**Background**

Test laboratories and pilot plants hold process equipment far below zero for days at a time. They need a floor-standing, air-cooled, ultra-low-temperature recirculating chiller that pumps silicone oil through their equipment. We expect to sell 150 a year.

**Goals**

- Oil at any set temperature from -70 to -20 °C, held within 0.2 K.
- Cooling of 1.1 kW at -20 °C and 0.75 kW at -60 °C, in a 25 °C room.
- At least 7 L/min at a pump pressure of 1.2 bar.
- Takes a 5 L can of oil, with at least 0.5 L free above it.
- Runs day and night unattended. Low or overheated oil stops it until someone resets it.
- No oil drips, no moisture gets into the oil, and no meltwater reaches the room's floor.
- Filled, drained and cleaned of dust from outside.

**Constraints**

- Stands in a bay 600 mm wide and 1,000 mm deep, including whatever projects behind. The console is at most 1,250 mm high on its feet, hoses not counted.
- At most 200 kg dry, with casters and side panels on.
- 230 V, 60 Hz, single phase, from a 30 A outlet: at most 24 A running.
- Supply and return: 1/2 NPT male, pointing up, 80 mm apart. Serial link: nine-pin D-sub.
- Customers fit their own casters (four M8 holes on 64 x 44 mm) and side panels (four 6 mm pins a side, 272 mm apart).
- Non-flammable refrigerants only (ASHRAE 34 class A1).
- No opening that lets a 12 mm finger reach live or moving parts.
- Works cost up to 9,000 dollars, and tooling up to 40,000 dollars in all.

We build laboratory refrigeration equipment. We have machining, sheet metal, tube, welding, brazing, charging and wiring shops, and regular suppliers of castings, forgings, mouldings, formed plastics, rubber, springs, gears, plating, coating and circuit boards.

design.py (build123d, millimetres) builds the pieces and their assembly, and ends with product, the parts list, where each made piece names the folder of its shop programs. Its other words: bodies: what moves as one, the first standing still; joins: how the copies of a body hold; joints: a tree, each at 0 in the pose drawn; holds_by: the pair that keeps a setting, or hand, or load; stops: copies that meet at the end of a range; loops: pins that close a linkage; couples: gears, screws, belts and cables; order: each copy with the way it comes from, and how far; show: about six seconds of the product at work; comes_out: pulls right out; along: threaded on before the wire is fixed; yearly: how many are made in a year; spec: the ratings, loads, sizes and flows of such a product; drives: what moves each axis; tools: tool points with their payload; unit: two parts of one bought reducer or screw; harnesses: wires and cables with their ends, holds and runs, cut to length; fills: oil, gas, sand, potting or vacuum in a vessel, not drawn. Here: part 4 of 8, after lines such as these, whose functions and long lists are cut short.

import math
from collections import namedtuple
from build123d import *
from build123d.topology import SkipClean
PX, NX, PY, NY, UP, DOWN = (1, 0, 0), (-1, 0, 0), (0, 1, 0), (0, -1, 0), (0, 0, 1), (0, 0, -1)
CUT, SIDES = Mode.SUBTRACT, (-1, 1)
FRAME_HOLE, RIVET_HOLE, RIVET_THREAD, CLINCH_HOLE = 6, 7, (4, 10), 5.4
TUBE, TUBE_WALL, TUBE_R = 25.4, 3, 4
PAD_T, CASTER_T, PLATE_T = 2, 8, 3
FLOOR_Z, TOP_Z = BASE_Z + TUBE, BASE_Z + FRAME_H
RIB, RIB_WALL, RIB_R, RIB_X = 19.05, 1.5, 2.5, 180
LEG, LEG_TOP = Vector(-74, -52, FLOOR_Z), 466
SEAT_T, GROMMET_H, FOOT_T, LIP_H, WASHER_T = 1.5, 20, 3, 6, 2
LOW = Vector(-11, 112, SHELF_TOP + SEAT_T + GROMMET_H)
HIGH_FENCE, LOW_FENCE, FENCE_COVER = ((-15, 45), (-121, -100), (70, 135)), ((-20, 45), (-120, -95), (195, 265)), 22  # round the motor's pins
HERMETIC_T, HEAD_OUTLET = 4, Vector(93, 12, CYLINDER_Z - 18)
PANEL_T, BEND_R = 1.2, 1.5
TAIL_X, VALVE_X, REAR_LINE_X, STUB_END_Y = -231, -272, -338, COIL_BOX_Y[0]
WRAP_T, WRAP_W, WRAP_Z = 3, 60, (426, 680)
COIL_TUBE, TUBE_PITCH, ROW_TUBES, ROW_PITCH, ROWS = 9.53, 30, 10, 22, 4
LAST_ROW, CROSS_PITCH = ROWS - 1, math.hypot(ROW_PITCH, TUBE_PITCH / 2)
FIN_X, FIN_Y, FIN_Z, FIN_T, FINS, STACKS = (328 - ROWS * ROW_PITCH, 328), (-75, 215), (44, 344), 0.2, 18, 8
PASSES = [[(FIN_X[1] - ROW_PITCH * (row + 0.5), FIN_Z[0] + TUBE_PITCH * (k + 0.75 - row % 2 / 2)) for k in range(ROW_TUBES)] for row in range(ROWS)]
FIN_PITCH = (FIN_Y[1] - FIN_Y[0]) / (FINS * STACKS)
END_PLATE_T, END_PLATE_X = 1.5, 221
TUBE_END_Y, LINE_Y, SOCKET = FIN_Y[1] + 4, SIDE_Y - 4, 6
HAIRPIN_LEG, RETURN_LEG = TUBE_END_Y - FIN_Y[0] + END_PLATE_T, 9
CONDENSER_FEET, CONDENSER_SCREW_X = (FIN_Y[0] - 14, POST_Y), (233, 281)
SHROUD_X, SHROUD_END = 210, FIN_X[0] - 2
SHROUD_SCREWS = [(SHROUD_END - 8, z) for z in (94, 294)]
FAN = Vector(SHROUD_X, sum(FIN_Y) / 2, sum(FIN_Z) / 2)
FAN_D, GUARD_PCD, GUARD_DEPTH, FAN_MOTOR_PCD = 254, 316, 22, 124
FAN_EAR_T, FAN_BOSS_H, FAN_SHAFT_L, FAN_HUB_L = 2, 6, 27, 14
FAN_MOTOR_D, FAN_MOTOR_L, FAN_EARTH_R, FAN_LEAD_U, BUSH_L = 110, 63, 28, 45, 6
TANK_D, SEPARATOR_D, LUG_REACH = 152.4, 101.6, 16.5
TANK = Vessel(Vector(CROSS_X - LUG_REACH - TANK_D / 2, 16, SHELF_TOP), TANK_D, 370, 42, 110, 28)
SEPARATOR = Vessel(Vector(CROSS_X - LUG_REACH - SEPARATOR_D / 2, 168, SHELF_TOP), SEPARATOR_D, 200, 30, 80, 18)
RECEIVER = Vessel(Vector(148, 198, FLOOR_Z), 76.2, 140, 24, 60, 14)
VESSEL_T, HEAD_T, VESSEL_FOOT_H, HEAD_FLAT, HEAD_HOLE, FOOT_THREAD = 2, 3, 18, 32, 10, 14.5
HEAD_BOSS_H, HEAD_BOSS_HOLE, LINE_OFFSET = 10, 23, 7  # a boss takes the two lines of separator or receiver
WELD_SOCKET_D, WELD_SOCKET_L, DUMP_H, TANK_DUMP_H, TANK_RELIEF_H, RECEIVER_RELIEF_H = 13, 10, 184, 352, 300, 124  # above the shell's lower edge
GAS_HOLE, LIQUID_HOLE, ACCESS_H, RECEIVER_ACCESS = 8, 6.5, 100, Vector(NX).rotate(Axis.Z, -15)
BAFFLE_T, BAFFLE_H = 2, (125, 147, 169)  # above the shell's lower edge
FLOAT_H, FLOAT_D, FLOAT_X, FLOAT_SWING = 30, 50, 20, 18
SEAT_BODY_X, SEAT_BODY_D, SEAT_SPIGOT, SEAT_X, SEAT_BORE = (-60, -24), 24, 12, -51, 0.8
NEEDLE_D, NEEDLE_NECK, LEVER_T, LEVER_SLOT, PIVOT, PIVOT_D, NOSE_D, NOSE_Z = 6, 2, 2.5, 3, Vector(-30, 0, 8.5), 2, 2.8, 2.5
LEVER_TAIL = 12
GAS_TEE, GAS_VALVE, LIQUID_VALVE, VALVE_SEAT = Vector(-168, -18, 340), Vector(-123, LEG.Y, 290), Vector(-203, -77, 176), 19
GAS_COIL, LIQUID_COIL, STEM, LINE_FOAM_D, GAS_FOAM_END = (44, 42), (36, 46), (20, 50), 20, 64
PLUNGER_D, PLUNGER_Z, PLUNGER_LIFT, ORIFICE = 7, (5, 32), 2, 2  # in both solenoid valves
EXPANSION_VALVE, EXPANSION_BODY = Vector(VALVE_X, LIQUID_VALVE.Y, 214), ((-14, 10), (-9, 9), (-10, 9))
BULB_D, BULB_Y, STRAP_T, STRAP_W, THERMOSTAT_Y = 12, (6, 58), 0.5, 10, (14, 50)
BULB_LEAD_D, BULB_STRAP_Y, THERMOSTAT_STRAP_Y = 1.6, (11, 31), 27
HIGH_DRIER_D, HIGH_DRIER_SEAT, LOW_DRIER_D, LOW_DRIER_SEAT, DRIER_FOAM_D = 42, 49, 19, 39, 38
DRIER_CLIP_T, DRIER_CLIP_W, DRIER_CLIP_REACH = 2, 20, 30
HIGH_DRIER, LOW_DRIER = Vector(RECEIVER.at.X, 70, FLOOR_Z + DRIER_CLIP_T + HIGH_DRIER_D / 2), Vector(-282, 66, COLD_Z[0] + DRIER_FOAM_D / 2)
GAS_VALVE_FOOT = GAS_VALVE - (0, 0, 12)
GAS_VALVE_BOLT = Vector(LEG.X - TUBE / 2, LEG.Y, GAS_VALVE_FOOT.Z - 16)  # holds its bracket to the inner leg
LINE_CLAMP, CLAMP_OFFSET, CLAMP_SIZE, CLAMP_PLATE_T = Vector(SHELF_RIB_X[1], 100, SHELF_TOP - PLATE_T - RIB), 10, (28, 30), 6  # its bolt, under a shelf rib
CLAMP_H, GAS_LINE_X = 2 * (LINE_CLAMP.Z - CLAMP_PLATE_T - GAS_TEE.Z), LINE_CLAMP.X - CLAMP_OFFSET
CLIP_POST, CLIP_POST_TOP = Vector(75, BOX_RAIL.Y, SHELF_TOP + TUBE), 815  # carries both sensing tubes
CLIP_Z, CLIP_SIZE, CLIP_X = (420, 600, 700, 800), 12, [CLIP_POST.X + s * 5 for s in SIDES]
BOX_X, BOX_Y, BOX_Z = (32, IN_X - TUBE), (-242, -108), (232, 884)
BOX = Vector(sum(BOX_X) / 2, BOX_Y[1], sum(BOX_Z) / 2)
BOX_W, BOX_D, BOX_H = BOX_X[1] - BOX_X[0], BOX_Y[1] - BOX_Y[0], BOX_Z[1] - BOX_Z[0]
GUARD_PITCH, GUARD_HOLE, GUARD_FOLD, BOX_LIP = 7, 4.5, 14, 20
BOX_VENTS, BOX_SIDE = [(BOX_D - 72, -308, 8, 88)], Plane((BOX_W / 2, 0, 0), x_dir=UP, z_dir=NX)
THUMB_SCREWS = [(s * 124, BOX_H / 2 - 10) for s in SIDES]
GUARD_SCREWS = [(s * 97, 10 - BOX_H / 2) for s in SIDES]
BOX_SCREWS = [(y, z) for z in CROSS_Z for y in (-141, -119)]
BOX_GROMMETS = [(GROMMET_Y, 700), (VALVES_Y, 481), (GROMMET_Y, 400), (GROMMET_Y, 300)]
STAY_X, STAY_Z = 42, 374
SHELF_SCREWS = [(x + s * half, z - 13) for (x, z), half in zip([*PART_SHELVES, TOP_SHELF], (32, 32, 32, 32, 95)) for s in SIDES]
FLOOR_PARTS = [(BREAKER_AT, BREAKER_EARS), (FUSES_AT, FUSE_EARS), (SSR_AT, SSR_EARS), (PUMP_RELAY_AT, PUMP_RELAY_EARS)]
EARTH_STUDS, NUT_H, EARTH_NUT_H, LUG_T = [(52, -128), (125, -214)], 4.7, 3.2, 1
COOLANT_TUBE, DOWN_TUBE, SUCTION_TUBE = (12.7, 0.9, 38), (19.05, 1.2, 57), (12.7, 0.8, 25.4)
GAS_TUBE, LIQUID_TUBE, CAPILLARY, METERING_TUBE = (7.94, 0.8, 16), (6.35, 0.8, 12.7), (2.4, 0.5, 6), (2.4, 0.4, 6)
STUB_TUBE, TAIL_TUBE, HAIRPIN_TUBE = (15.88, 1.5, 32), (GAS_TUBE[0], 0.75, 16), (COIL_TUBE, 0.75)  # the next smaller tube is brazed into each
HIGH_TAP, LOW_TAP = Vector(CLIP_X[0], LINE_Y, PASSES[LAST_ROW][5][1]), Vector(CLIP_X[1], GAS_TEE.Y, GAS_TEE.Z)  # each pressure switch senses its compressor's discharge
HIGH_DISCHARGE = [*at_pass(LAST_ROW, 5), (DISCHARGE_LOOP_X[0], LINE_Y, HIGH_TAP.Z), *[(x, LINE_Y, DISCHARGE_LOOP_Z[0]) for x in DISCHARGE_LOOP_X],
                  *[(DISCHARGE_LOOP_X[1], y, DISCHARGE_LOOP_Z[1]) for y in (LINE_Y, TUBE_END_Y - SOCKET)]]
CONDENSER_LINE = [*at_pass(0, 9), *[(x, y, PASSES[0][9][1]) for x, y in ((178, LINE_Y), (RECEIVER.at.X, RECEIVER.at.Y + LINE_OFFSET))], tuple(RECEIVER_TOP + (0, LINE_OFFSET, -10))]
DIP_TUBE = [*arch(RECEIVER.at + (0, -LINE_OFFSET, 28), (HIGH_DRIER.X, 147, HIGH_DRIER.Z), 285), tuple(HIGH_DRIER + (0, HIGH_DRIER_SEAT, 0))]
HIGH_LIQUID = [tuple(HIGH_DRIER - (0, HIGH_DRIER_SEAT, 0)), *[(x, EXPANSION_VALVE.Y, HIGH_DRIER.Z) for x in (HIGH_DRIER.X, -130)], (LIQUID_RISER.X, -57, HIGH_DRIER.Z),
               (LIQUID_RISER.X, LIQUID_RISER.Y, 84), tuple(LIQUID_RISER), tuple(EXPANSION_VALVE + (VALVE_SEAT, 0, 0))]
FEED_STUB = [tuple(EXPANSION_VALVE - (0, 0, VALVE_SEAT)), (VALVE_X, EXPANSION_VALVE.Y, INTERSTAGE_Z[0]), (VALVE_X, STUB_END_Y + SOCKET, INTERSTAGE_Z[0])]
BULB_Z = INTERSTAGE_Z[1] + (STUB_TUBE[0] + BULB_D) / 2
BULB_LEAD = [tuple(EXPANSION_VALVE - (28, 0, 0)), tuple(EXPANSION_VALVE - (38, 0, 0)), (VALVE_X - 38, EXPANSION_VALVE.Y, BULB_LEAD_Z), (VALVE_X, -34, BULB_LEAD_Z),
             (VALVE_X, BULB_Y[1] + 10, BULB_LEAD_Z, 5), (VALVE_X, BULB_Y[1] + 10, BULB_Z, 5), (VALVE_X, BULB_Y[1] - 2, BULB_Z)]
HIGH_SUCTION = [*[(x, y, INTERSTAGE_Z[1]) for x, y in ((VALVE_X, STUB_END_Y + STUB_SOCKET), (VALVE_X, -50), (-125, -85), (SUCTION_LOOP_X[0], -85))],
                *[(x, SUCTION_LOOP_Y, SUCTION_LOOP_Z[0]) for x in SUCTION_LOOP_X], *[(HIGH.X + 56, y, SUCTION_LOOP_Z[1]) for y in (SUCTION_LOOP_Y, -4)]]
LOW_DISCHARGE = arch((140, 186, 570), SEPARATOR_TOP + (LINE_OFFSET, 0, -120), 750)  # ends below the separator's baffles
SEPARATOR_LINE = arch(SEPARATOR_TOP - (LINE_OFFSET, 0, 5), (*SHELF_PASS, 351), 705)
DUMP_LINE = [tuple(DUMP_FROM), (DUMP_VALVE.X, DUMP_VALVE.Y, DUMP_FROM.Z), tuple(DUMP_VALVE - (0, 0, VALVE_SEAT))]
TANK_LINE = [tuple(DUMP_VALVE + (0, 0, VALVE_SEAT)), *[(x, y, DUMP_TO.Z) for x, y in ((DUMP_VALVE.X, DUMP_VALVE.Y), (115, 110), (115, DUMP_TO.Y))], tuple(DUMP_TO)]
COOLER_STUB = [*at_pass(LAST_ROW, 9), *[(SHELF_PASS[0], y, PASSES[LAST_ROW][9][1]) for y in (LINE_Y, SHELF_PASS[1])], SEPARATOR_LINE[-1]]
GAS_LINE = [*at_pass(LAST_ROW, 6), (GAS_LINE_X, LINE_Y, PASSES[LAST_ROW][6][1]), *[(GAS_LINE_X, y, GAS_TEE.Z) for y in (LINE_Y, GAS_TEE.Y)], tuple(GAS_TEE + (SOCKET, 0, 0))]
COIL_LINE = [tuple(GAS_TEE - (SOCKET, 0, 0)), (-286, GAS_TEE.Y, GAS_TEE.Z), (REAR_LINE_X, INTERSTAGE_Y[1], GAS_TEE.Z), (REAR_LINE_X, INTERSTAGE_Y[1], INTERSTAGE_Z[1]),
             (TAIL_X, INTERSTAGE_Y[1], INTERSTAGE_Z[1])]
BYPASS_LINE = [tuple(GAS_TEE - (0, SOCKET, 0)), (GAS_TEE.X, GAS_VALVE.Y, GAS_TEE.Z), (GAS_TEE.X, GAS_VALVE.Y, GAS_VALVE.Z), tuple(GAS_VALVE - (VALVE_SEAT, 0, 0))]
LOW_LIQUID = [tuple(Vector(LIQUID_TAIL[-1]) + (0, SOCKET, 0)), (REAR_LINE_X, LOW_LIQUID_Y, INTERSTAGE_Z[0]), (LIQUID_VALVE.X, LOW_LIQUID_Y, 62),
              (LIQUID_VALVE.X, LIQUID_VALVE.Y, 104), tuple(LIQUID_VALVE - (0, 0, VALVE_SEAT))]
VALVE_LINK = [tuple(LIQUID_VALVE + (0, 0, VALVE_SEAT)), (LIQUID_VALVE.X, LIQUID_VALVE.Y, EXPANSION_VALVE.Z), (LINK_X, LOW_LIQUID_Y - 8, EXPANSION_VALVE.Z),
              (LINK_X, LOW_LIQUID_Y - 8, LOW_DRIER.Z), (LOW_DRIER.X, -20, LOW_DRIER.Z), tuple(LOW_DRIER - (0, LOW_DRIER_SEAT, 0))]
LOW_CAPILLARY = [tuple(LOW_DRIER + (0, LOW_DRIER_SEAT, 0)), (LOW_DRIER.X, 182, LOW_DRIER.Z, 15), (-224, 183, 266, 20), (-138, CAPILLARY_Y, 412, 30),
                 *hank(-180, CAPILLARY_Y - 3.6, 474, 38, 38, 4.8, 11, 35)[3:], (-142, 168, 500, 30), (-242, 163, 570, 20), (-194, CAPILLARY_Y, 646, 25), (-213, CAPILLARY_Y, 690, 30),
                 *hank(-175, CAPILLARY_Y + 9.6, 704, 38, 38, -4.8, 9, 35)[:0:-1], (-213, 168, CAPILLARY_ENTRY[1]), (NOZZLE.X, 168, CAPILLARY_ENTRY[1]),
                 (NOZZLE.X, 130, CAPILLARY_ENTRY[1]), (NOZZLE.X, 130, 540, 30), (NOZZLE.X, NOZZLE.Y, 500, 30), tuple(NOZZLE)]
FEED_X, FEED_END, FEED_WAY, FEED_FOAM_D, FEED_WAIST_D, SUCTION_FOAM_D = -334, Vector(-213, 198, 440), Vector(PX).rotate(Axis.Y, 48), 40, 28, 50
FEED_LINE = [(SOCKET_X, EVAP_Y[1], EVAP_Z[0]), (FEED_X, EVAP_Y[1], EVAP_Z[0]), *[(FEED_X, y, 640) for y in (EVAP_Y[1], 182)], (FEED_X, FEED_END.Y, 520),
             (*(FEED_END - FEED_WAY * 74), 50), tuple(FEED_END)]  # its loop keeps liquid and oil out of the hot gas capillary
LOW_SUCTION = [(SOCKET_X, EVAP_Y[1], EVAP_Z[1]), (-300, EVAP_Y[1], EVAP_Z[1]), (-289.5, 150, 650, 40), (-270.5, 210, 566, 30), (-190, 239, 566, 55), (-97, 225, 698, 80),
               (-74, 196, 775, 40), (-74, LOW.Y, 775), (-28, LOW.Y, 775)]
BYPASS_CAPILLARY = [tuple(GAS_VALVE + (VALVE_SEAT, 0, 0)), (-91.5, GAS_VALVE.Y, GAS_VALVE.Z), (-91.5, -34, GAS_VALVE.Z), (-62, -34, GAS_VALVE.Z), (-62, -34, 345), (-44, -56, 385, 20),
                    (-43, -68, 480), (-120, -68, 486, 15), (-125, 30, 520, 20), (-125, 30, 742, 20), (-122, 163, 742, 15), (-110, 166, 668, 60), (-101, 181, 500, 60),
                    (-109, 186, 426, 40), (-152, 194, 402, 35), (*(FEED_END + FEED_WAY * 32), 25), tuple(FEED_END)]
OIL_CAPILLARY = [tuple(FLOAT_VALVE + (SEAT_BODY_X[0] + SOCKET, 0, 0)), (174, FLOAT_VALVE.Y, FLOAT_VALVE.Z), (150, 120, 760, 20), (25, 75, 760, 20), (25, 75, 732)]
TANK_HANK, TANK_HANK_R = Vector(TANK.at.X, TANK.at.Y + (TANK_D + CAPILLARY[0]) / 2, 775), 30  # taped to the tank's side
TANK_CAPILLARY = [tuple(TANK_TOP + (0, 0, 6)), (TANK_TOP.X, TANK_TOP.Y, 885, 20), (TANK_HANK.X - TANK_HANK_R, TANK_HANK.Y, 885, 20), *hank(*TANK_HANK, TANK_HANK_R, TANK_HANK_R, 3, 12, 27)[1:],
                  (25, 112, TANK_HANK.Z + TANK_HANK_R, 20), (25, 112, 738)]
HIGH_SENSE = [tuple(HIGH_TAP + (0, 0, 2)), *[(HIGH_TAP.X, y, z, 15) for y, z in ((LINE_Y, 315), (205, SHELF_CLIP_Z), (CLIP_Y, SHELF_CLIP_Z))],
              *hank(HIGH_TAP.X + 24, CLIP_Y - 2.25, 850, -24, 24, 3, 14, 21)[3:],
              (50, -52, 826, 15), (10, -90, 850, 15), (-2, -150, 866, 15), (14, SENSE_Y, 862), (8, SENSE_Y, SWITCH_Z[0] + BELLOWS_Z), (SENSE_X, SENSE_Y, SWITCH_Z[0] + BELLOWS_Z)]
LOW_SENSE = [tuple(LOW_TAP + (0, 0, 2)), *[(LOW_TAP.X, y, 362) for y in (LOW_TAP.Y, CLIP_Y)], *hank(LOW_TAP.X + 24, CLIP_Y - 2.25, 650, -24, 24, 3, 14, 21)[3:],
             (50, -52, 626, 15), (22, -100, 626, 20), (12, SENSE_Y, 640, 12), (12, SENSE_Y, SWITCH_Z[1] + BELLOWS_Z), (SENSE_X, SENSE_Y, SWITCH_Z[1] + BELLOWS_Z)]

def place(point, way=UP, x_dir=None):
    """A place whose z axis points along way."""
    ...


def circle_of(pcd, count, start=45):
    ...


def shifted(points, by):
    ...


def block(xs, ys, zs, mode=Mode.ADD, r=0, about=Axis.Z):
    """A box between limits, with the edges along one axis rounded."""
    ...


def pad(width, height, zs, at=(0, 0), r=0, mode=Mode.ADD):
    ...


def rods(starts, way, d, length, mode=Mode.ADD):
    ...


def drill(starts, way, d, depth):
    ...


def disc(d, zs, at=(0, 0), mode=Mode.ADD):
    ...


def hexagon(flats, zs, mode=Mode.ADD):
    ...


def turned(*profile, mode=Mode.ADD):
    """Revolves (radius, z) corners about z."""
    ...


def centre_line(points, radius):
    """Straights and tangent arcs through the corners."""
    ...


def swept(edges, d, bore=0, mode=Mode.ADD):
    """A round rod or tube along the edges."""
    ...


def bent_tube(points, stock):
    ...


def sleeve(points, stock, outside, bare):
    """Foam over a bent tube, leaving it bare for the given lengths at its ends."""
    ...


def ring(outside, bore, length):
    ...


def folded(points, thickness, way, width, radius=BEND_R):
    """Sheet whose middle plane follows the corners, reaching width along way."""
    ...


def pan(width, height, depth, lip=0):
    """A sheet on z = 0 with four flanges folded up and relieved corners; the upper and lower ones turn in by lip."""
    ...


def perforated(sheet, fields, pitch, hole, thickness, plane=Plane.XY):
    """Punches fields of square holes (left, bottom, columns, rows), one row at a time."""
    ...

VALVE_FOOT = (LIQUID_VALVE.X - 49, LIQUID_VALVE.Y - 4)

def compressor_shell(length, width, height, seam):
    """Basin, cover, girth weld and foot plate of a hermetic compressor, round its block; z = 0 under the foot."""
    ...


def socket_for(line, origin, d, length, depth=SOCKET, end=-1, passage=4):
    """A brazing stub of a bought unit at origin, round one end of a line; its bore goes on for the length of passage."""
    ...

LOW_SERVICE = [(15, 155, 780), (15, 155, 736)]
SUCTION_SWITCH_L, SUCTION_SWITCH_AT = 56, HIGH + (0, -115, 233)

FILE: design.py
def make_low_compressor():
    with BuildPart() as compressor:
        add(compressor_shell(236, 168, 330, 177))
        block(*LOW_FENCE, r=6, about=Axis.Y)
        with Locations(*[(sx * 60, sy * 70, 21) for sx in SIDES for sy in SIDES]):
            Sphere(10)  # pressed out for the motor's spring seats
        inlet, outlet = Vector(LOW_SUCTION[-1]) - LOW, Vector(LOW_DISCHARGE[0]) - LOW
        head = HEAD_OUTLET.rotate(Axis.Z, 90)
        elbow = centre_line([(8, 0, 320), (8, 0, inlet.Z), inlet + (5, 0, 0)], 16)
        loop = centre_line([head, (head.X, head.Y, 24), (30, outlet.Y, 24), (outlet.X, outlet.Y, 24, 45), outlet - (0, 0, 5)], 16)
        for line, d in ((elbow, 14), (loop, 10)):
            swept(line, d)
            swept(line, d - 3, mode=CUT)
        socket_for(LOW_SUCTION, LOW, SUCTION_TUBE[0], 15, 8, passage=7)
        socket_for(LOW_DISCHARGE, LOW, GAS_TUBE[0], 14, end=0, passage=8)
        for line, stock in ((LOW_SERVICE, LIQUID_TUBE), (OIL_CAPILLARY, CAPILLARY), (TANK_CAPILLARY, CAPILLARY)):
            socket_for(line, LOW, stock[0], 30, passage=24)
    return compressor.part


def terminal_cover(fence):
    """Moulded; holds the motor's plug and overload protector."""
    xs, (face, _), zs = fence
    with BuildPart() as cover:
        block(xs, (face - FENCE_COVER, face), zs, r=6, about=Axis.Y)
        chamfer(cover.edges().group_by(Axis.Y)[0], 2)
    return cover.part


def make_compressor_grommet():
    with BuildPart() as mount:
        neck = GROMMET_H + FOOT_T
        turned((4.25, 0), (16, 0), (16, GROMMET_H), (9.5, GROMMET_H), (9.5, neck), (11.5, neck), (10.5, neck + LIP_H), (4.25, neck + LIP_H))
    return mount.part


def make_service_valve():
    """Access valve, 1/4 flare, with its cap."""
    with BuildPart() as valve:
        turned((0, 0), (3.175, 0), (3.175, 20), (5.5, 20), (5.5, 32), (7, 32), (7, 44), (0, 44))
        hexagon(12, (20, 26))
    return valve.part


def make_suction_switch():
    """A sealed cartridge on a 1/4 tube; its leads leave the far end"""
    r = LIQUID_TUBE[0] / 2
    with BuildPart() as switch:
        turned((0, 22), (2.4, 22), (2.4, 0), (r, 0), (r, 20), (11, 24), (11, 36), (9, 38), (9, SUCTION_SWITCH_L), (0, SUCTION_SWITCH_L))
    return switch.part


def vessel_shell(vessel, *holes):
    """Each of holes is a diameter and its height, on the -x side."""
    with BuildPart() as shell:
        add(ring(vessel.d, vessel.d - 2 * VESSEL_T, vessel.length))
        for d, z in holes:
            drill([(0, 0, z)], NX, d, vessel.d)
    return shell.part


def head_meridian(vessel, inset):
    """Flat, crown, knuckle and skirt of a vessel's head, that far under its outside."""
    crown, across = Vector(HEAD_FLAT / 2, 0, vessel.head - vessel.crown), (vessel.d - HEAD_FLAT) / 2 - vessel.knuckle
    change = math.degrees(math.asin(across / (vessel.crown - vessel.knuckle)))
    knuckle = crown + Vector(UP).rotate(Axis.Y, change) * (vessel.crown - vessel.knuckle)
    arcs = [Edge.make_three_point_arc(*(centre + Vector(UP).rotate(Axis.Y, angle) * (r - inset) for angle in (start, (start + end) / 2, end)))
            for centre, r, start, end in ((crown, vessel.crown, 0, change), (knuckle, vessel.knuckle, change, 90))]
    return [Edge.make_line((0, 0, vessel.head - inset), arcs[0] @ 0), *arcs, Edge.make_line(arcs[1] @ 1, (vessel.d / 2 - inset, 0, 0))]


def vessel_head(vessel, hole=HEAD_HOLE):
    """Torispherical, with a flat for the foot, the nipple or the boss."""
    with BuildPart() as head:
        for inset, mode in ((0, Mode.ADD), (HEAD_T, CUT)):
            meridian = head_meridian(vessel, inset)
            revolve(Face(Wire([*meridian, *Wire.make_polygon([meridian[-1] @ 1, (0, 0, 0), meridian[0] @ 0], close=False).edges()])), Axis.Z, mode=mode)
        drill([(0, 0, vessel.head)], DOWN, hole, HEAD_T)
    return head.part


def head_boss(inlet, outlet):
    """Welded on a head's flat, which it stiffens; its two lines are brazed through its whole height"""
    with BuildPart() as boss:
        disc(HEAD_FLAT, (0, HEAD_BOSS_H))
        for s, hole in zip(SIDES, (outlet, inlet)):
            drill([(s * LINE_OFFSET, 0)], UP, hole, HEAD_BOSS_H)
    return boss.part


def make_receiver_boss():
    return head_boss(GAS_HOLE, LIQUID_HOLE)


def make_separator_boss():
    return head_boss(GAS_HOLE, GAS_HOLE)


def make_weld_socket():
    """Welded through a vessel's shell; a 5/16 tube is brazed in as far as z = 0"""
    r, inner = WELD_SOCKET_D / 2 - 0.05, -2 * VESSEL_T
    with BuildPart() as part:
        turned((3, inner), (r, inner), (r, WELD_SOCKET_L - 0.5), (r - 0.5, WELD_SOCKET_L), (GAS_HOLE / 2, WELD_SOCKET_L), (GAS_HOLE / 2, 0), (3, -math.tan(math.radians(20))))
    return part.part

def relief_valve():
    """Spring-loaded and sealed by its maker; it blows off through its end"""
    r = GAS_TUBE[0] / 2
    with BuildPart() as valve:
        turned((0, 24), (2.5, 24), (2.5, 0), (r, 0), (r, 22), (8, 22), (8, 58), (7, 60), (4, 60), (4, 50), (0, 50))
        hexagon(17, (26, 34))
    return valve.part


def make_dump_valve():
    """Opens on its inlet pressure alone: a bellows and spring in the bonnet work against the room's air. The inlet is below"""
    end = VALVE_SEAT + SOCKET
    with BuildPart() as valve:
        disc(11, (-end, end))
        pad(22, 20, (-12, 12), r=3)
        rods([(0, 0, 0)], NX, 18, 48)
        rods([(0, 0, 0)], NX, 12, 56)
        for way in (UP, DOWN):
            drill([Vector(way) * VALVE_SEAT], way, GAS_TUBE[0] + 0.1, SOCKET)
            drill([Vector(way) * 2], way, 5, VALVE_SEAT)
    return valve.part


def make_receiver_shell():
    return vessel_shell(RECEIVER, (LIQUID_HOLE, ACCESS_H), (WELD_SOCKET_D, RECEIVER_RELIEF_H))


def make_receiver_bottom():
    return vessel_head(RECEIVER)


def make_receiver_top():
    return vessel_head(RECEIVER, HEAD_BOSS_HOLE)


def make_separator_shell():
    return vessel_shell(SEPARATOR, (SEAT_SPIGOT, FLOAT_H), (LIQUID_HOLE, ACCESS_H), (WELD_SOCKET_D, DUMP_H))


def make_separator_bottom():
    return vessel_head(SEPARATOR)


def make_separator_top():
    return vessel_head(SEPARATOR, HEAD_BOSS_HOLE)


def make_separator_baffle():
    """The gas jets through the holes on one side, and leaves its oil on the next baffle, which lies the other way round"""
    with BuildPart() as baffle:
        disc(SEPARATOR.d - 2 * VESSEL_T - 0.2, (0, BAFFLE_T))
        drill([(0, LINE_OFFSET)], UP, GAS_HOLE + 0.5, BAFFLE_T)
        drill([Vector(r, 0).rotate(Axis.Z, step * k) for r, step, reach in ((24, 30, 2), (38, 20, 3)) for k in range(-reach, reach + 1)], UP, 6, BAFFLE_T)
    return baffle.part


SEAT_SHOULDER = -math.sqrt((SEPARATOR.d / 2 - VESSEL_T) ** 2 - (SEAT_BODY_D / 2) ** 2)
SLOT_X, OIL_WAY_X, OIL_WAY_D = PIVOT.X - 6, -44, 3


def make_float_seat():
    """Welded through the shell. It guides the needle and carries the lever; the oil enters by the cross hole"""
    (outer, inner), r, spigot, socket = SEAT_BODY_X, SEAT_BODY_D / 2, SEAT_SPIGOT / 2 - 0.05, CAPILLARY[0] / 2 + 0.05
    with BuildPart() as seat:
        turned((socket, outer), (spigot - 0.5, outer), (spigot, outer + 0.5), (spigot, SEAT_SHOULDER), (r, SEAT_SHOULDER), (r, inner - 0.5), (r - 0.5, inner),
               (NEEDLE_D / 2, inner), (NEEDLE_D / 2, SEAT_X), (SEAT_BORE / 2, SEAT_X), (SEAT_BORE / 2, outer + SOCKET), (socket, outer + SOCKET))
        block((-LEVER_SLOT / 2, LEVER_SLOT / 2), (0, r), (SLOT_X, inner), CUT)
        drill([(0, 0, SLOT_X)], PY, LEVER_SLOT, r)
        drill([(-r, PIVOT.Z, PIVOT.X)], PX, PIVOT_D, SEAT_BODY_D)
        drill([(-r, 0, OIL_WAY_X)], PX, OIL_WAY_D, SEAT_BODY_D)
    return seat.part


def make_float_needle():
    """Its point of 40 degrees shuts the seat; the lever's nose lies in its neck"""
    r, taper, neck = NEEDLE_D / 2 - 0.04, math.tan(math.radians(20)), [PIVOT.X + s * (NOSE_D / 2 + 0.1) for s in SIDES]
    with BuildPart() as needle:
        point = [(radius, SEAT_X + (radius - SEAT_BORE / 2) / taper) for radius in (0.2, 1.5)]
        turned((0, point[0][1]), *point, (1.5, OIL_WAY_X + 2), (r, OIL_WAY_X + 3), (r, neck[0]), (NEEDLE_NECK / 2, neck[0]), (NEEDLE_NECK / 2, neck[1]),
               (r, neck[1]), (r, neck[1] + 2), (0, neck[1] + 2))
    return needle.part


def make_float_lever():
    """A bell crank about its origin: the float's weight shuts the needle, and its lift draws it until the tail lies on the seat's body"""
    arm, nose, body = FLOAT_X - FLOAT_D / 2 - 1 - PIVOT.X, NOSE_Z - PIVOT.Z, SEAT_BODY_D / 2 - PIVOT.Z
    with BuildPart() as lever:
        with BuildSketch():
            Circle(3.2)
            Polygon((0, -1.5), (arm, -1.5), (arm, 1.5), (0, 1.5), align=None)
            Polygon((-1, 0), (-1, nose), (1, nose), (1, 0), align=None)
            Polygon((3, 0), (0, body + 4), (-LEVER_TAIL, body + 3), (-LEVER_TAIL, body), (-3, body), (-3, 0), align=None, rotation=-FLOAT_SWING)
            with Locations((0, nose)):
                Circle(NOSE_D / 2)
        extrude(amount=LEVER_T)
        drill([(0, 0)], UP, PIVOT_D + 0.1, LEVER_T)
    return lever.part


def make_float():
    """A hollow ball with a slotted boss"""
    r = FLOAT_D / 2
    with BuildPart() as ball:
        Sphere(r)
        rods([(0, 0, 0)], NX, 7, r + 7)
        Sphere(r - 0.4, mode=CUT)
        block((-r - 7, -r - 1), (-LEVER_T / 2 - 0.05, LEVER_T / 2 + 0.05), (-4, 4), CUT)
    return ball.part


def make_tank_shell():
    return vessel_shell(TANK, (WELD_SOCKET_D, TANK_DUMP_H), (WELD_SOCKET_D, TANK_RELIEF_H))


def make_tank_head():
    return vessel_head(TANK)


def make_tank_foot():
    """Closes a vessel's lower head, and takes an M8 bolt from below"""
    spigot, neck, top = HEAD_HOLE / 2 - 0.1, HEAD_FLAT / 2 - 2, VESSEL_FOOT_H + 2 * VESSEL_T
    with BuildPart() as foot:
        turned((4, 0), (24.5, 0), (25, 0.5), (25, 7), (neck, VESSEL_FOOT_H - 6), (neck, VESSEL_FOOT_H), (spigot, VESSEL_FOOT_H), (spigot, top - 1), (spigot - 1, top), (0, top),
               (0, FOOT_THREAD + 3.2), (3.4, FOOT_THREAD + 2), (3.4, FOOT_THREAD), (4, FOOT_THREAD))
    return foot.part


def make_vessel_lug():
    """Steadies a vessel's shell; its origin is the bolt, under the upper cross tube"""
    with BuildPart() as lug:
        t = PLATE_T
        folded([(t / 2 - LUG_REACH, -10, -40), (t / 2 - LUG_REACH, -10, -t / 2), (10, -10, -t / 2)], t, PY, 20, t)
        drill([(0, 0)], DOWN, FRAME_HOLE, t)
    return lug.part


def make_tank_nipple():
    """Takes the capillary"""
    spigot, bore = HEAD_HOLE / 2 - 0.1, CAPILLARY[0] / 2 + 0.05
    with BuildPart() as nipple:
        turned((bore, -VESSEL_T), (spigot - 0.3, -VESSEL_T), (spigot, 0.3 - VESSEL_T), (spigot, 0), (8, 0), (8, 4), (4, 8), (4, 12), (bore, 12))
    return nipple.part


def drier(d, seat, inlet, outlet):
    """Along z, the inlet up."""
    with BuildPart() as part:
        end, cone = seat + SOCKET, seat - d / 3
        turned((outlet / 2 + 0.05, -end), (outlet / 2 + 1.2, -end), (outlet / 2 + 1.2, 3 - seat), (d / 2, 3 - cone), (d / 2, cone - 3), (inlet / 2 + 1.2, seat - 3),
               (inlet / 2 + 1.2, end), (inlet / 2 + 0.05, end), (inlet / 2 + 0.05, seat), (inlet / 2 - 0.7, seat), (outlet / 2 - 0.5, -seat), (outlet / 2 + 0.05, -seat))
    return part.part


def solenoid_valve(outlet):
    """Direct acting: the inlet at -x opens round a raised seat, whose orifice leads to the outlet. The coil is up, one M4 hole underneath."""
    (seat, top), guide, inlet = PLUNGER_Z, PLUNGER_D / 2 + 0.05, Vector(VALVE_SEAT - 4, 0, 4.5)
    with BuildPart() as valve:
        pad(24, 20, (-12, 10), r=2)
        rods([(-VALVE_SEAT - SOCKET, 0, 0)], PX, 9, 2 * (VALVE_SEAT + SOCKET))
        turned((0, 10), (7, 10), (7, STEM[0]), (5, STEM[0]), (5, STEM[1]), (0, STEM[1]))
        drill([(-VALVE_SEAT, 0, 0)], NX, LIQUID_TUBE[0] + 0.1, SOCKET)
        drill([(VALVE_SEAT, 0, 0)], PX, outlet + 0.1, SOCKET)
        turned((0, 0), (ORIFICE / 2, 0), (ORIFICE / 2, seat), (1.5, seat), (2.5, 2.5), (6, 2.5), (6, 8), (guide, 8), (guide, top + PLUNGER_LIFT), (0, top + PLUNGER_LIFT), mode=CUT)
        drill([Vector(-VALVE_SEAT, 0, 0) - inlet.normalized()], inlet, 3, inlet.length + 1)
        drill([(-1.5, 0, 0)], PX, 3, VALVE_SEAT + 1.5)
        drill([(0, 0, -12)], UP, 4, 8)
    return valve.part


def make_plunger():
    """The coil lifts it off the seat; its own spring and the pressure shut it"""
    with BuildPart() as plunger:
        disc(PLUNGER_D, PLUNGER_Z)
        chamfer(plunger.edges().filter_by(GeomType.CIRCLE), 0.5)
        pad(1.5, 1, PLUNGER_Z, (PLUNGER_D / 2, 0), mode=CUT)  # vents the room above it
    return plunger.part


def make_hot_gas_coil():
    r, top = GAS_COIL[0] / 2, STEM[0] + GAS_COIL[1]
    with BuildPart() as coil:
        turned((0, STEM[1]), (5, STEM[1]), (5, STEM[0]), (r, STEM[0]), (r, top - 3), (r - 3, top), (0, top))
        hexagon(12, (top, top + 4))
    return coil.part


def make_liquid_coil():
    side, top = LIQUID_COIL[0], STEM[0] + LIQUID_COIL[1]
    with BuildPart() as coil:
        pad(side, side, (STEM[0], top), r=3)
        disc(10, STEM, mode=CUT)
        hexagon(12, (top, top + 4))
    return coil.part


def make_expansion_valve():
    """Thermostatic, angle pattern: inlet at +x, outlet below, the superheat screw's cap at -y and the diaphragm head at -x"""
    with BuildPart() as valve:
        block(*EXPANSION_BODY, r=3, about=Axis.X)
        rods([(0, 0, 0)], NY, 13, 26)
        with BuildSketch():
            Polygon((-14, 0), (-14, 8), (-18, 8), (-20, 20), (-23, 20), (-27, 6), (-29, 3), (-29, 0), align=None)
        revolve(axis=Axis.X)
        socket_for(HIGH_LIQUID, EXPANSION_VALVE, LIQUID_TUBE[0], 18)
        socket_for(FEED_STUB, EXPANSION_VALVE, LIQUID_TUBE[0], 18, end=0)
        drill([(0, 0, 3)], DOWN, 4, VALVE_SEAT)
        drill([(0, 0, 0)], PX, 1.6, VALVE_SEAT)
        swept(centre_line([Vector(point) - EXPANSION_VALVE for point in BULB_LEAD], 6), BULB_LEAD_D)
        bulb = Solid.make_cylinder(BULB_D / 2, BULB_Y[1] - BULB_Y[0], Plane(Vector(VALVE_X, BULB_Y[0], BULB_Z) - EXPANSION_VALVE, z_dir=PY))
        add(bulb.fillet(3, bulb.edges().filter_by(GeomType.CIRCLE)))
    return valve.part


def make_valve_wrap():
    """Keeps the expansion valve's body from sweating; head and cap stay free"""
    end = VALVE_SEAT + SOCKET
    with BuildPart() as wrap:
        block((-18, end), (-13, 13), (-end, 12), r=8, about=Axis.X)
        block(*EXPANSION_BODY, CUT, 3, Axis.X)
        for way, d in ((PX, LIQUID_TUBE[0] + 3), (DOWN, LIQUID_TUBE[0] + 3), (NY, 13), (NX, 16)):
            drill([(0, 0, 0)], way, d, end)
    return wrap.part


def bulb_clip(stock):
    """Holds the expansion valve's bulb on the suction stub, or the thermostat on the feed tail"""
    big, small = stock[0] / 2, BULB_D / 2
    flank = Vector(PX).rotate(Axis.Z, math.degrees(math.acos((big - small) / (big + small))))
    with BuildPart() as strap:
        for grow, mode in ((STRAP_T, Mode.ADD), (0, CUT)):
            a, b = flank * (big + grow), flank * (small + grow) + (big + small, 0)
            with BuildSketch() as outline:
                with BuildLine():
                    ThreePointArc(a, (-big - grow, 0), (a.X, -a.Y))
                    Line((a.X, -a.Y), (b.X, -b.Y))
                    ThreePointArc((b.X, -b.Y), (big + 2 * small + grow, 0), b)
                    Line(b, a)
                make_face()
            extrude(outline.sketch, STRAP_W, UP, mode=mode)
    return strap.part


def make_interstage_thermostat():
    """Lies on the interstage condenser's inlet, and lets the low stage run only while that is cold; its leads leave at z = 0"""
    with BuildPart() as thermostat:
        disc(BULB_D, (0, THERMOSTAT_Y[1] - THERMOSTAT_Y[0]))
        fillet(thermostat.edges().sort_by(Axis.Z)[-1], 2)
    return thermostat.part


def make_valve_tie():
    """Round the hot gas coil, on whose axis its origin lies, and the inner leg."""
    r, near, far = GAS_COIL[0] / 2, LEG.X - GAS_VALVE.X, LEG.X - GAS_VALVE.X + TUBE / 2
    with BuildPart() as tie:
        for grow, mode in ((1.2, Mode.ADD), (0, CUT)):
            with BuildSketch() as outline:
                Circle(r + grow)
                Polygon((0, -r - grow), (far - TUBE_R, -TUBE / 2 - grow), (far - TUBE_R, TUBE / 2 + grow), (0, r + grow), align=None)
                with Locations((near, 0)):
                    RectangleRounded(TUBE + 2 * grow, TUBE + 2 * grow, TUBE_R + grow)
            extrude(outline.sketch, 4.8, UP, mode=mode)
        block((far, far + 6), (-3, 3), (-1, 5.8))
    return tie.part


def make_valve_bracket():
    with BuildPart() as bracket:
        high = LIQUID_VALVE.Z - FLOOR_Z
        folded([(-48, -16, 1), (-1, -16, 1), (-1, -16, high + 10)], 2, PY, 24, 2)
        drill([(0, 0, high)], NX, 4.5, 2)
        drill([(VALVE_FOOT[0] - LIQUID_VALVE.X + 12, VALVE_FOOT[1] - LIQUID_VALVE.Y)], UP, FRAME_HOLE, 2)
    return bracket.part


def make_gas_valve_bracket():
    """Carries the hot gas valve from the inner leg; its origin is the screw under the valve"""
    t, bolt, width = PLATE_T, GAS_VALVE_BOLT - GAS_VALVE_FOOT, 24
    with BuildPart() as bracket:
        folded([(x, -width / 2, z) for x, z in ((-12, -t / 2), (bolt.X - t / 2, -t / 2), (bolt.X - t / 2, bolt.Z - 12))], t, PY, width, t)
        drill([(0, 0)], DOWN, 4.5, t)
        drill([bolt], NX, FRAME_HOLE, t)
    return bracket.part


def make_clamp_plate():
    """Welded under the shelf rib, and tapped for the line clamp's bolt"""
    with BuildPart() as plate:
        pad(*CLAMP_SIZE, (-CLAMP_PLATE_T, 0), (-CLAMP_OFFSET / 2, 0), 2)
        drill([(0, 0)], DOWN, 5, CLAMP_PLATE_T)
    return plate.part


def make_line_clamp():
    """One of the two jaws that grip the gas line, with its back on z = 0; the bolt closes them on the tube"""
    with BuildPart() as jaw:
        pad(*CLAMP_SIZE, (0, CLAMP_H / 2 - 0.2), (-CLAMP_OFFSET / 2, 0), 2)
        drill([(-CLAMP_OFFSET, -CLAMP_SIZE[1] / 2, CLAMP_H / 2)], PY, GAS_TUBE[0], CLAMP_SIZE[1])
        drill([(0, 0)], UP, 5.5, CLAMP_H)
    return jaw.part


def make_drier_clip():
    """A rubber-lined band round the high drier; its origin is the bolt through both its ends"""
    axis = [(DRIER_CLIP_REACH, -DRIER_CLIP_W / 2, HIGH_DRIER.Z - FLOOR_Z)]
    with BuildPart() as clip:
        rods(axis, PY, HIGH_DRIER_D + 2 * DRIER_CLIP_T, DRIER_CLIP_W)
        block((-7, DRIER_CLIP_REACH), (-DRIER_CLIP_W / 2, DRIER_CLIP_W / 2), (0, DRIER_CLIP_T))
        drill(axis, PY, HIGH_DRIER_D, DRIER_CLIP_W)
        drill([(0, 0)], UP, FRAME_HOLE, DRIER_CLIP_T)
    return clip.part


def gas_tee_body(mode=Mode.ADD):
    rods([(-2 * SOCKET, 0, 0)], PX, 10.5, 4 * SOCKET, mode)
    rods([(0, 0, 0)], NY, 8.5, 2 * SOCKET, mode)


def make_gas_tee():
    """The gas enters at +x."""
    with BuildPart() as tee:
        gas_tee_body()
        drill([(-SOCKET, 0, 0)], PX, 5, 2 * SOCKET)
        drill([(0, 0, 0)], NY, 4.5, SOCKET)
        for way, stock in ((PX, GAS_TUBE), (NX, LIQUID_TUBE), (NY, LIQUID_TUBE)):
            drill([Vector(way) * SOCKET], way, stock[0] + 0.1, SOCKET)
    return tee.part


def make_tee_wrap():
    end, r = 2 * SOCKET, LINE_FOAM_D / 2
    with BuildPart() as wrap:
        block((-end, end), (-end, r), (-r, r), r=6, about=Axis.X)
        gas_tee_body(CUT)
    return wrap.part


def make_feed_cap():
    """Leads the hot-gas capillary into the evaporator's feed line."""
    with BuildPart() as cap:
        turned((6.4, -6), (8, -6), (8, 5), (7, 6), (1.25, 6), (1.25, 0), (6.4, 0))
    return cap.part


def make_feed_cuff():
    """Covers the cap; a tie pinches it where it meets the sleeve."""
    with BuildPart() as cuff:
        outside = centre_line([(6.4, 0, -34), (FEED_FOAM_D / 2, 0, -34, 0.3), (FEED_FOAM_D / 2, 0, -30, 8), (FEED_WAIST_D / 2, 0, -21.5, 1), (FEED_WAIST_D / 2, 0, -13.5, 1),
                               (18, 0, -8, 8), (18, 0, 14, 13), (1.3, 0, 14)], 0)
        revolve(Face(Wire([*outside, *Wire.make_polygon([(r, 0, z) for r, z in ((1.3, 14), (1.3, 6), (8, 6), (8, -6), (6.4, -6), (6.4, -34))], close=False).edges()])), Axis.Z)
    return cuff.part


def tapped_line(points, stock, tap):
    """A line with a hole in its upper wall for a pressure switch's capillary."""
    with BuildPart() as line:
        add(bent_tube(points, stock))
        drill([tap - points[0]], UP, CAPILLARY[0] + 0.1, stock[0])
    return line.part


def make_tap_saddle():
    """Brazed over that hole; it gives the capillary a lap of 8"""
    with BuildPart() as saddle:
        rods([(-7, 0, 0)], PX, GAS_TUBE[0] + 3, 14)
        split(bisect_by=Plane.XY)
        disc(6, (0, 12))
        drill([(-7, 0, 0)], PX, GAS_TUBE[0] + 0.1, 14)
        disc(CAPILLARY[0] + 0.1, (0, 12), mode=CUT)
    return saddle.part


def make_tube_clip():
    """A rubber block, its back at -y; the sensing tubes are pressed in through its slits"""
    with BuildPart() as clip:
        pad(RIB, CLIP_SIZE, (-CLIP_SIZE / 2, CLIP_SIZE / 2))
        for x in CLIP_X:
            drill([(x - CLIP_POST.X, 0, -CLIP_SIZE / 2)], UP, CAPILLARY[0], CLIP_SIZE)
            pad(1, CLIP_SIZE, (-CLIP_SIZE, CLIP_SIZE), (x - CLIP_POST.X, CLIP_SIZE / 2), mode=CUT)
    return clip.part


def make_tank_wrap():
    """Foam tape round the tank and its capillary's coil"""
    r, half = TANK_D / 2, TANK_HANK_R + CAPILLARY[0] / 2
    with BuildPart() as wrap:
        for grow, mode in ((WRAP_T, Mode.ADD), (0, CUT)):
            foot = Vector(0, r + grow).rotate(Axis.Z, -54)
            with BuildSketch() as outline:
                with BuildLine():
                    ThreePointArc((-foot.X, foot.Y), (0, -r - grow), foot)
                    Polyline(foot, (half + grow / 2, r + 10 + grow), (-half - grow / 2, r + 10 + grow), (-foot.X, foot.Y))
                make_face()
            extrude(outline.sketch, 20, UP, mode=mode)
    return wrap.part


def make_high_discharge_line():
    return tapped_line(HIGH_DISCHARGE, GAS_TUBE, HIGH_TAP)


def make_condenser_line():
    return bent_tube(CONDENSER_LINE, GAS_TUBE)


def make_dip_tube():
    return bent_tube(DIP_TUBE, LIQUID_TUBE)


def make_valve_link():
    return bent_tube(VALVE_LINK, LIQUID_TUBE)


def make_high_liquid_line():
    return bent_tube(HIGH_LIQUID, LIQUID_TUBE)


def make_high_suction_line():
    return bent_tube(HIGH_SUCTION, SUCTION_TUBE)


def make_low_discharge_line():
    return bent_tube(LOW_DISCHARGE, GAS_TUBE)


def make_separator_line():
    return bent_tube(SEPARATOR_LINE, GAS_TUBE)


def make_dump_line():
    return bent_tube(DUMP_LINE, GAS_TUBE)


def make_tank_line():
    return bent_tube(TANK_LINE, GAS_TUBE)


def make_cooler_stub():
    return bent_tube(COOLER_STUB, GAS_TUBE)


def make_gas_line():
    return tapped_line(GAS_LINE, GAS_TUBE, LOW_TAP)


def make_coil_line():
    return bent_tube(COIL_LINE, LIQUID_TUBE)


def make_bypass_line():
    return bent_tube(BYPASS_LINE, LIQUID_TUBE)


def make_low_liquid_line():
    return bent_tube(LOW_LIQUID, LIQUID_TUBE)


def make_feed_line():
    return bent_tube(FEED_LINE, SUCTION_TUBE)


def make_low_suction_line():
    return bent_tube(LOW_SUCTION, SUCTION_TUBE)


def make_low_capillary():
    return bent_tube(LOW_CAPILLARY, METERING_TUBE)


def make_bypass_capillary():
    return bent_tube(BYPASS_CAPILLARY, METERING_TUBE)


def make_oil_capillary():
    return bent_tube(OIL_CAPILLARY, CAPILLARY)


def make_tank_capillary():
    return bent_tube(TANK_CAPILLARY, CAPILLARY)


def make_high_sensing_tube():
    return bent_tube(HIGH_SENSE, CAPILLARY)


def make_low_sensing_tube():
    return bent_tube(LOW_SENSE, CAPILLARY)


# The suction line's test thermocouple, with a miniature plug to IEC 60584: x across, y toward the pins, z out of the plug's face
PLUG_SIZE, PLUG_SCREWS, PLUG_PINS = (16.8, 21, 8), [(0, 15.5), (-5, 3.5), (5, 3.5)], (-3.95, 3.95)
SEAM_TURN, LEAD_D, LEAD_PAIR, LEAD_TAIL = -125, 1.3, Vector(1.6, -1.1, 1.45), [(-269, 197, 595), (-236, 222, 605), (-227, 254, 592)]
ON_HANK, ON_PLUG = Pos(-247, 252, 575) * Rot(-59, -34, 172), Pos(-241, 268, 607) * Rot(-78, -54, 144)


def make_low_suction_sleeve():
    """It is pierced for the thermocouple's two wires."""
    start, run = Vector(LOW_SUCTION[2][:3]) - LOW_SUCTION[0], Vector(LOW_SUCTION[3][:3]) - LOW_SUCTION[2][:3]
    seam = place(start, run, run.cross(Vector(UP))) * Rot(0, 0, SEAM_TURN) * Pos(SUCTION_FOAM_D / 2, 0)
    tip, way = Vector(LEAD_TAIL[0]) - LOW_SUCTION[0], Vector(LEAD_TAIL[1]) - LEAD_TAIL[0]
    with BuildPart() as foam:
        add(sleeve(LOW_SUCTION, SUCTION_TUBE, SUCTION_FOAM_D, (8, 9)))
        drill([seam.position + run / 20], run, 1.6, 0.35 * run.length)
        drill([tip + beside - way / 10 for beside in (Vector(), (ON_HANK * Pos(LEAD_PAIR)).position - ON_HANK.position)], way, LEAD_D + 0.05, way.length)
    return foam.part


def make_thermocouple_plug():
    width, length, thick = PLUG_SIZE
    with BuildPart() as plug:
        block((-width / 2, width / 2), (0, length), (-thick / 2, thick / 2))
        fillet(plug.edges().filter_by(Axis.Z).group_by(Axis.Y)[0], 3)
        chamfer(plug.edges().filter_by(Plane.XY), 0.4)
        for y in (6.6, 8.2, 9.8, 11.4):
            block((-width, width), (y, y + 0.7), (-thick, thick), CUT)
            block((0.5 - width / 2, width / 2 - 0.5), (y, y + 0.7), (0.5 - thick / 2, thick / 2 - 0.5))
        pad(5, 3.5, (thick / 2 - 0.3, thick), (0, 3.5), 0.5, CUT)
        pad(width - 3, 7, (thick / 2 - 0.3, thick), (0, length - 4.6), 0.5, CUT)
        rods([(s * 3.6, 9.3, 0) for s in SIDES], UP, 2.8, thick / 2)  # ejector pads across the ribs
        drill([(x, y, thick / 2) for x, y in PLUG_SCREWS], DOWN, 3.6, 3)
        for x in PLUG_PINS:
            pad(3, 8, (-0.4, 0.4), (x, length), mode=CUT)
        pad(5, 6, (-2.2, 2.2), mode=CUT)
    return plug.part


def thermocouple_pin(width):
    with BuildPart() as pin:
        pad(3, 4, (-0.4, 0.4), (0, -2))
        pad(width, 16, (-0.4, 0.4), (0, 6), width / 2 - 0.1)
    return pin.part


def make_thermocouple_lead():
    bow = []
    for turn, fan in enumerate((-7, 0, 7)):
        corners = [(14, 2.5, 15), (48, 6 + fan, 9), (60, fan - 3, 6), (48, fan - 12, 9), (14, -2.5, 15), (-14, -2.5, 15), (-46, fan - 8, 9), (-57, fan - 1, 5), (-46, 6 + fan, 9), (-14, 2.5, 15)]
        bow += [(x, y, 2 * LEAD_PAIR.Z * (turn + k / len(corners)), r) for k, (x, y, r) in enumerate(corners)]
    binding = [(8 - 0.85 * k, *((9, 12.5), (-8, 12.5), (-8, -3.5), (9, -3.5))[k % 4], 7) for k in range(22)]
    entry = ON_HANK.inverse() * ON_PLUG
    tail = [(*(ON_HANK.inverse() * Pos(point)).position, 6) for point in LEAD_TAIL]
    to_plug = [(*((entry * Pos(0, y, 0)).position - LEAD_PAIR / 2), 3) for y in (-4, 2.5)]
    with BuildPart() as lead:
        swept(centre_line([*tail, (-13, 3, -0.3, 3), *bow, (13, 2.5, 9.2, 2), (13, 11, 10, 2), (8.5, 11, 12.5, 2), *binding[1:-1], (-11, -8, 12.5, 1.5), (-12, -7, 17, 1.5), *to_plug], 0), LEAD_D)
    return lead.part


# ---------------------------------------------------------------- condenser and fan

ALL_PASSES = [p for row in PASSES for p in row]


def make_fin_stack():
    """One pack of plates in x and y, which is the height above the floor; each collar reaches the next plate."""
    with BuildPart() as stack:
        with Locations(*[(0, 0, FIN_PITCH * k) for k in range(FINS)]):
            block(FIN_X, FIN_Z, (0, FIN_T))
        rods(ALL_PASSES, UP, COIL_TUBE + 2 * FIN_T, FIN_PITCH * FINS)
        drill(ALL_PASSES, UP, COIL_TUBE, FIN_PITCH * FINS)
    return stack.part


def u_line(leg, pitch=TUBE_PITCH):
    half = pitch / 2
    return [Edge.make_line((-half, 0, 0), (-half, 0, leg)), Edge.make_three_point_arc((-half, 0, leg), (0, 0, leg + half), (half, 0, leg)), Edge.make_line((half, 0, leg), (half, 0, 0))]


def u_bend(d, wall, leg, pitch=TUBE_PITCH):
    with BuildPart() as bend:
        swept(u_line(leg, pitch), d, d - 2 * wall)
    return bend.part


def make_hairpin():
    return u_bend(*HAIRPIN_TUBE, HAIRPIN_LEG)


def make_return_bend():
    return u_bend(*GAS_TUBE[:2], RETURN_LEG)


def make_crossover_bend():
    return u_bend(*GAS_TUBE[:2], RETURN_LEG, CROSS_PITCH)

def end_plate(side):
    """Its face lies on y = 0, its foot points to that side."""
    with BuildPart() as plate:
        t, screws = END_PLATE_T, CONDENSER_FEET[side > 0] - FIN_Y[side > 0]
        folded([(END_PLATE_X, screws + side * 8, t / 2), (END_PLATE_X, side * t / 2, t / 2), (END_PLATE_X, side * t / 2, FIN_Z[1] + 5 - FLOOR_Z)], t, PX, FIN_X[1] - END_PLATE_X)
        drill([(x, 0, z - FLOOR_Z) for x, z in ALL_PASSES], (0, side, 0), COIL_TUBE + 0.1, t)
        drill([(x, 0, z - FLOOR_Z) for x, z in SHROUD_SCREWS], (0, side, 0), CLINCH_HOLE, t)
        drill([(x, screws) for x in CONDENSER_SCREW_X], UP, FRAME_HOLE, t)
    return plate.part


def make_left_end_plate():
    return end_plate(-1)


def make_right_end_plate():
    return end_plate(1)


def make_fan_shroud():
    """Its side flanges lap the end plates; the upper and lower ones lie between them."""
    inner = FIN_Y[1] - FIN_Y[0]
    width, height = inner + 2 * (END_PLATE_T + PANEL_T), FIN_Z[1] - FIN_Z[0]
    with BuildPart() as shroud:
        pan(width, height, SHROUD_END - SHROUD_X)
        drill([(0, 0)], UP, FAN_D + 10, PANEL_T)
        drill(circle_of(GUARD_PCD, 4), UP, CLINCH_HOLE, PANEL_T)
        drill([(-width / 2, z - FAN.Z, x - SHROUD_X) for x, z in SHROUD_SCREWS], PX, 4.5, width)
    return shroud.part


def make_fan_guard():
    """A wire basket that also carries the motor, on four tapped bosses."""
    with BuildPart() as guard:
        z, rim = GUARD_DEPTH, FAN_D / 2 + 10
        turned((12, z - 2), (44, z - 2), (44, z), (12, z))
        for r, h in [*[(52 + 9 * k, z - 2) for k in range(10)], (rim - 1, z - 9), (rim - 1, z - 16)]:
            turned((r, h), (r + 2, h), (r + 2, h + 2), (r, h + 2))
        with PolarLocations(0, 4, 45):
            block((42, rim + 3), (-2, 2), (z - 4, z - 1))
            block((rim, rim + 3), (-2, 2), (0, z - 1))
            block((rim, GUARD_PCD / 2 + 7), (-6, 6), (0, 2), r=3)
        drill(circle_of(GUARD_PCD, 4), UP, 4.5, 2)
        rods([(x, y, z) for x, y in circle_of(FAN_MOTOR_PCD, 4)], DOWN, 10, FAN_BOSS_H)
        drill(circle_of(FAN_MOTOR_PCD, 4), UP, 4, z)
    return guard.part


def make_fan_motor():
    """Its ears are screwed on from behind, so that it draws back out of blade and basket, which stay in the shroud."""
    with BuildPart() as motor:
        r = FAN_MOTOR_D / 2
        turned((4.05, 0), (r - 3, 0), (r, 3), (r, FAN_MOTOR_L - 7), (r - 7, FAN_MOTOR_L), (0, FAN_MOTOR_L), (0, 20), (4.05, 20))
        drill([(2 - r, 0, FAN_LEAD_U)], NX, 12, 2)
        drill([(-FAN_EARTH_R, 0, FAN_MOTOR_L)], DOWN, 4, 10)  # earth screw
        with PolarLocations(0, 4, 45):
            block((r - 10, FAN_MOTOR_PCD / 2 + 6), (-9, 9), (0, FAN_EAR_T), r=5)
        drill(circle_of(FAN_MOTOR_PCD, 4), UP, 4.5, FAN_EAR_T)
    return motor.part


def make_fan_motor_shaft():
    with BuildPart() as shaft:
        disc(8, (-FAN_SHAFT_L, 20))
        block((3.5, 5), (-4, 4), (-FAN_SHAFT_L, FAN_HUB_L - FAN_SHAFT_L), CUT)
    return shaft.part


def make_fan_blade():
    """It draws the air through the coil and blows it over the motor into the cabinet. A key reaches the hub's screw between two blades."""
    with BuildPart() as fan:
        disc(24, (0, FAN_HUB_L))
        disc(70, (-1, 1))
        with PolarLocations(0, 5, 36):
            with Locations(Rot(-24, 0, 0)):
                block((24, 60), (-12, 12), (-0.5, 0.5))
                block((48, FAN_D / 2 - 3), (-37, 37), (-0.5, 0.5), r=22)
        disc(8.05, (-1, FAN_HUB_L), mode=CUT)
        drill([(0, 0, FAN_HUB_L / 2)], PX, 5, 12)
    return fan.part


# ---------------------------------------------------------------- electrics

def in_box(x, y, z):
    """From the machine's axes to the box's: x to the right, y up, z from its back to its open front."""
    return x - BOX.X, z - BOX.Z, BOX.Y - y


def box_sheet():
    with BuildPart() as box:
        pan(BOX_W, BOX_H, BOX_D, BOX_LIP)
        drill([(x, y, BOX_D) for x, y in THUMB_SCREWS + GUARD_SCREWS], DOWN, CLINCH_HOLE, PANEL_T)
        drill([in_box(BOX_X[1], y, z) for y, z in BOX_SCREWS], NX, FRAME_HOLE, PANEL_T)
        drill([in_box(STAY_X + 2, BOX.Y, STAY_Z)], UP, FRAME_HOLE, PANEL_T)
        drill([in_box(x, BOX.Y, z) for x, z in SHELF_SCREWS], UP, CLINCH_HOLE, PANEL_T)
        drill([in_box(BOX_X[0], y, z) for y, z in BOX_GROMMETS], PX, 28, PANEL_T)
        drill([in_box(x, y, BOX_Z[0]) for at, ears in FLOOR_PARTS for x, y in shifted(ears, at)], PY, CLINCH_HOLE, PANEL_T)
        drill([in_box(x, y, BOX_Z[0]) for x, y in EARTH_STUDS], PY, 5.5, PANEL_T)
    return box.part


def make_electrical_box():
    return perforated(box_sheet(), BOX_VENTS, GUARD_PITCH, GUARD_HOLE, PANEL_T, BOX_SIDE)
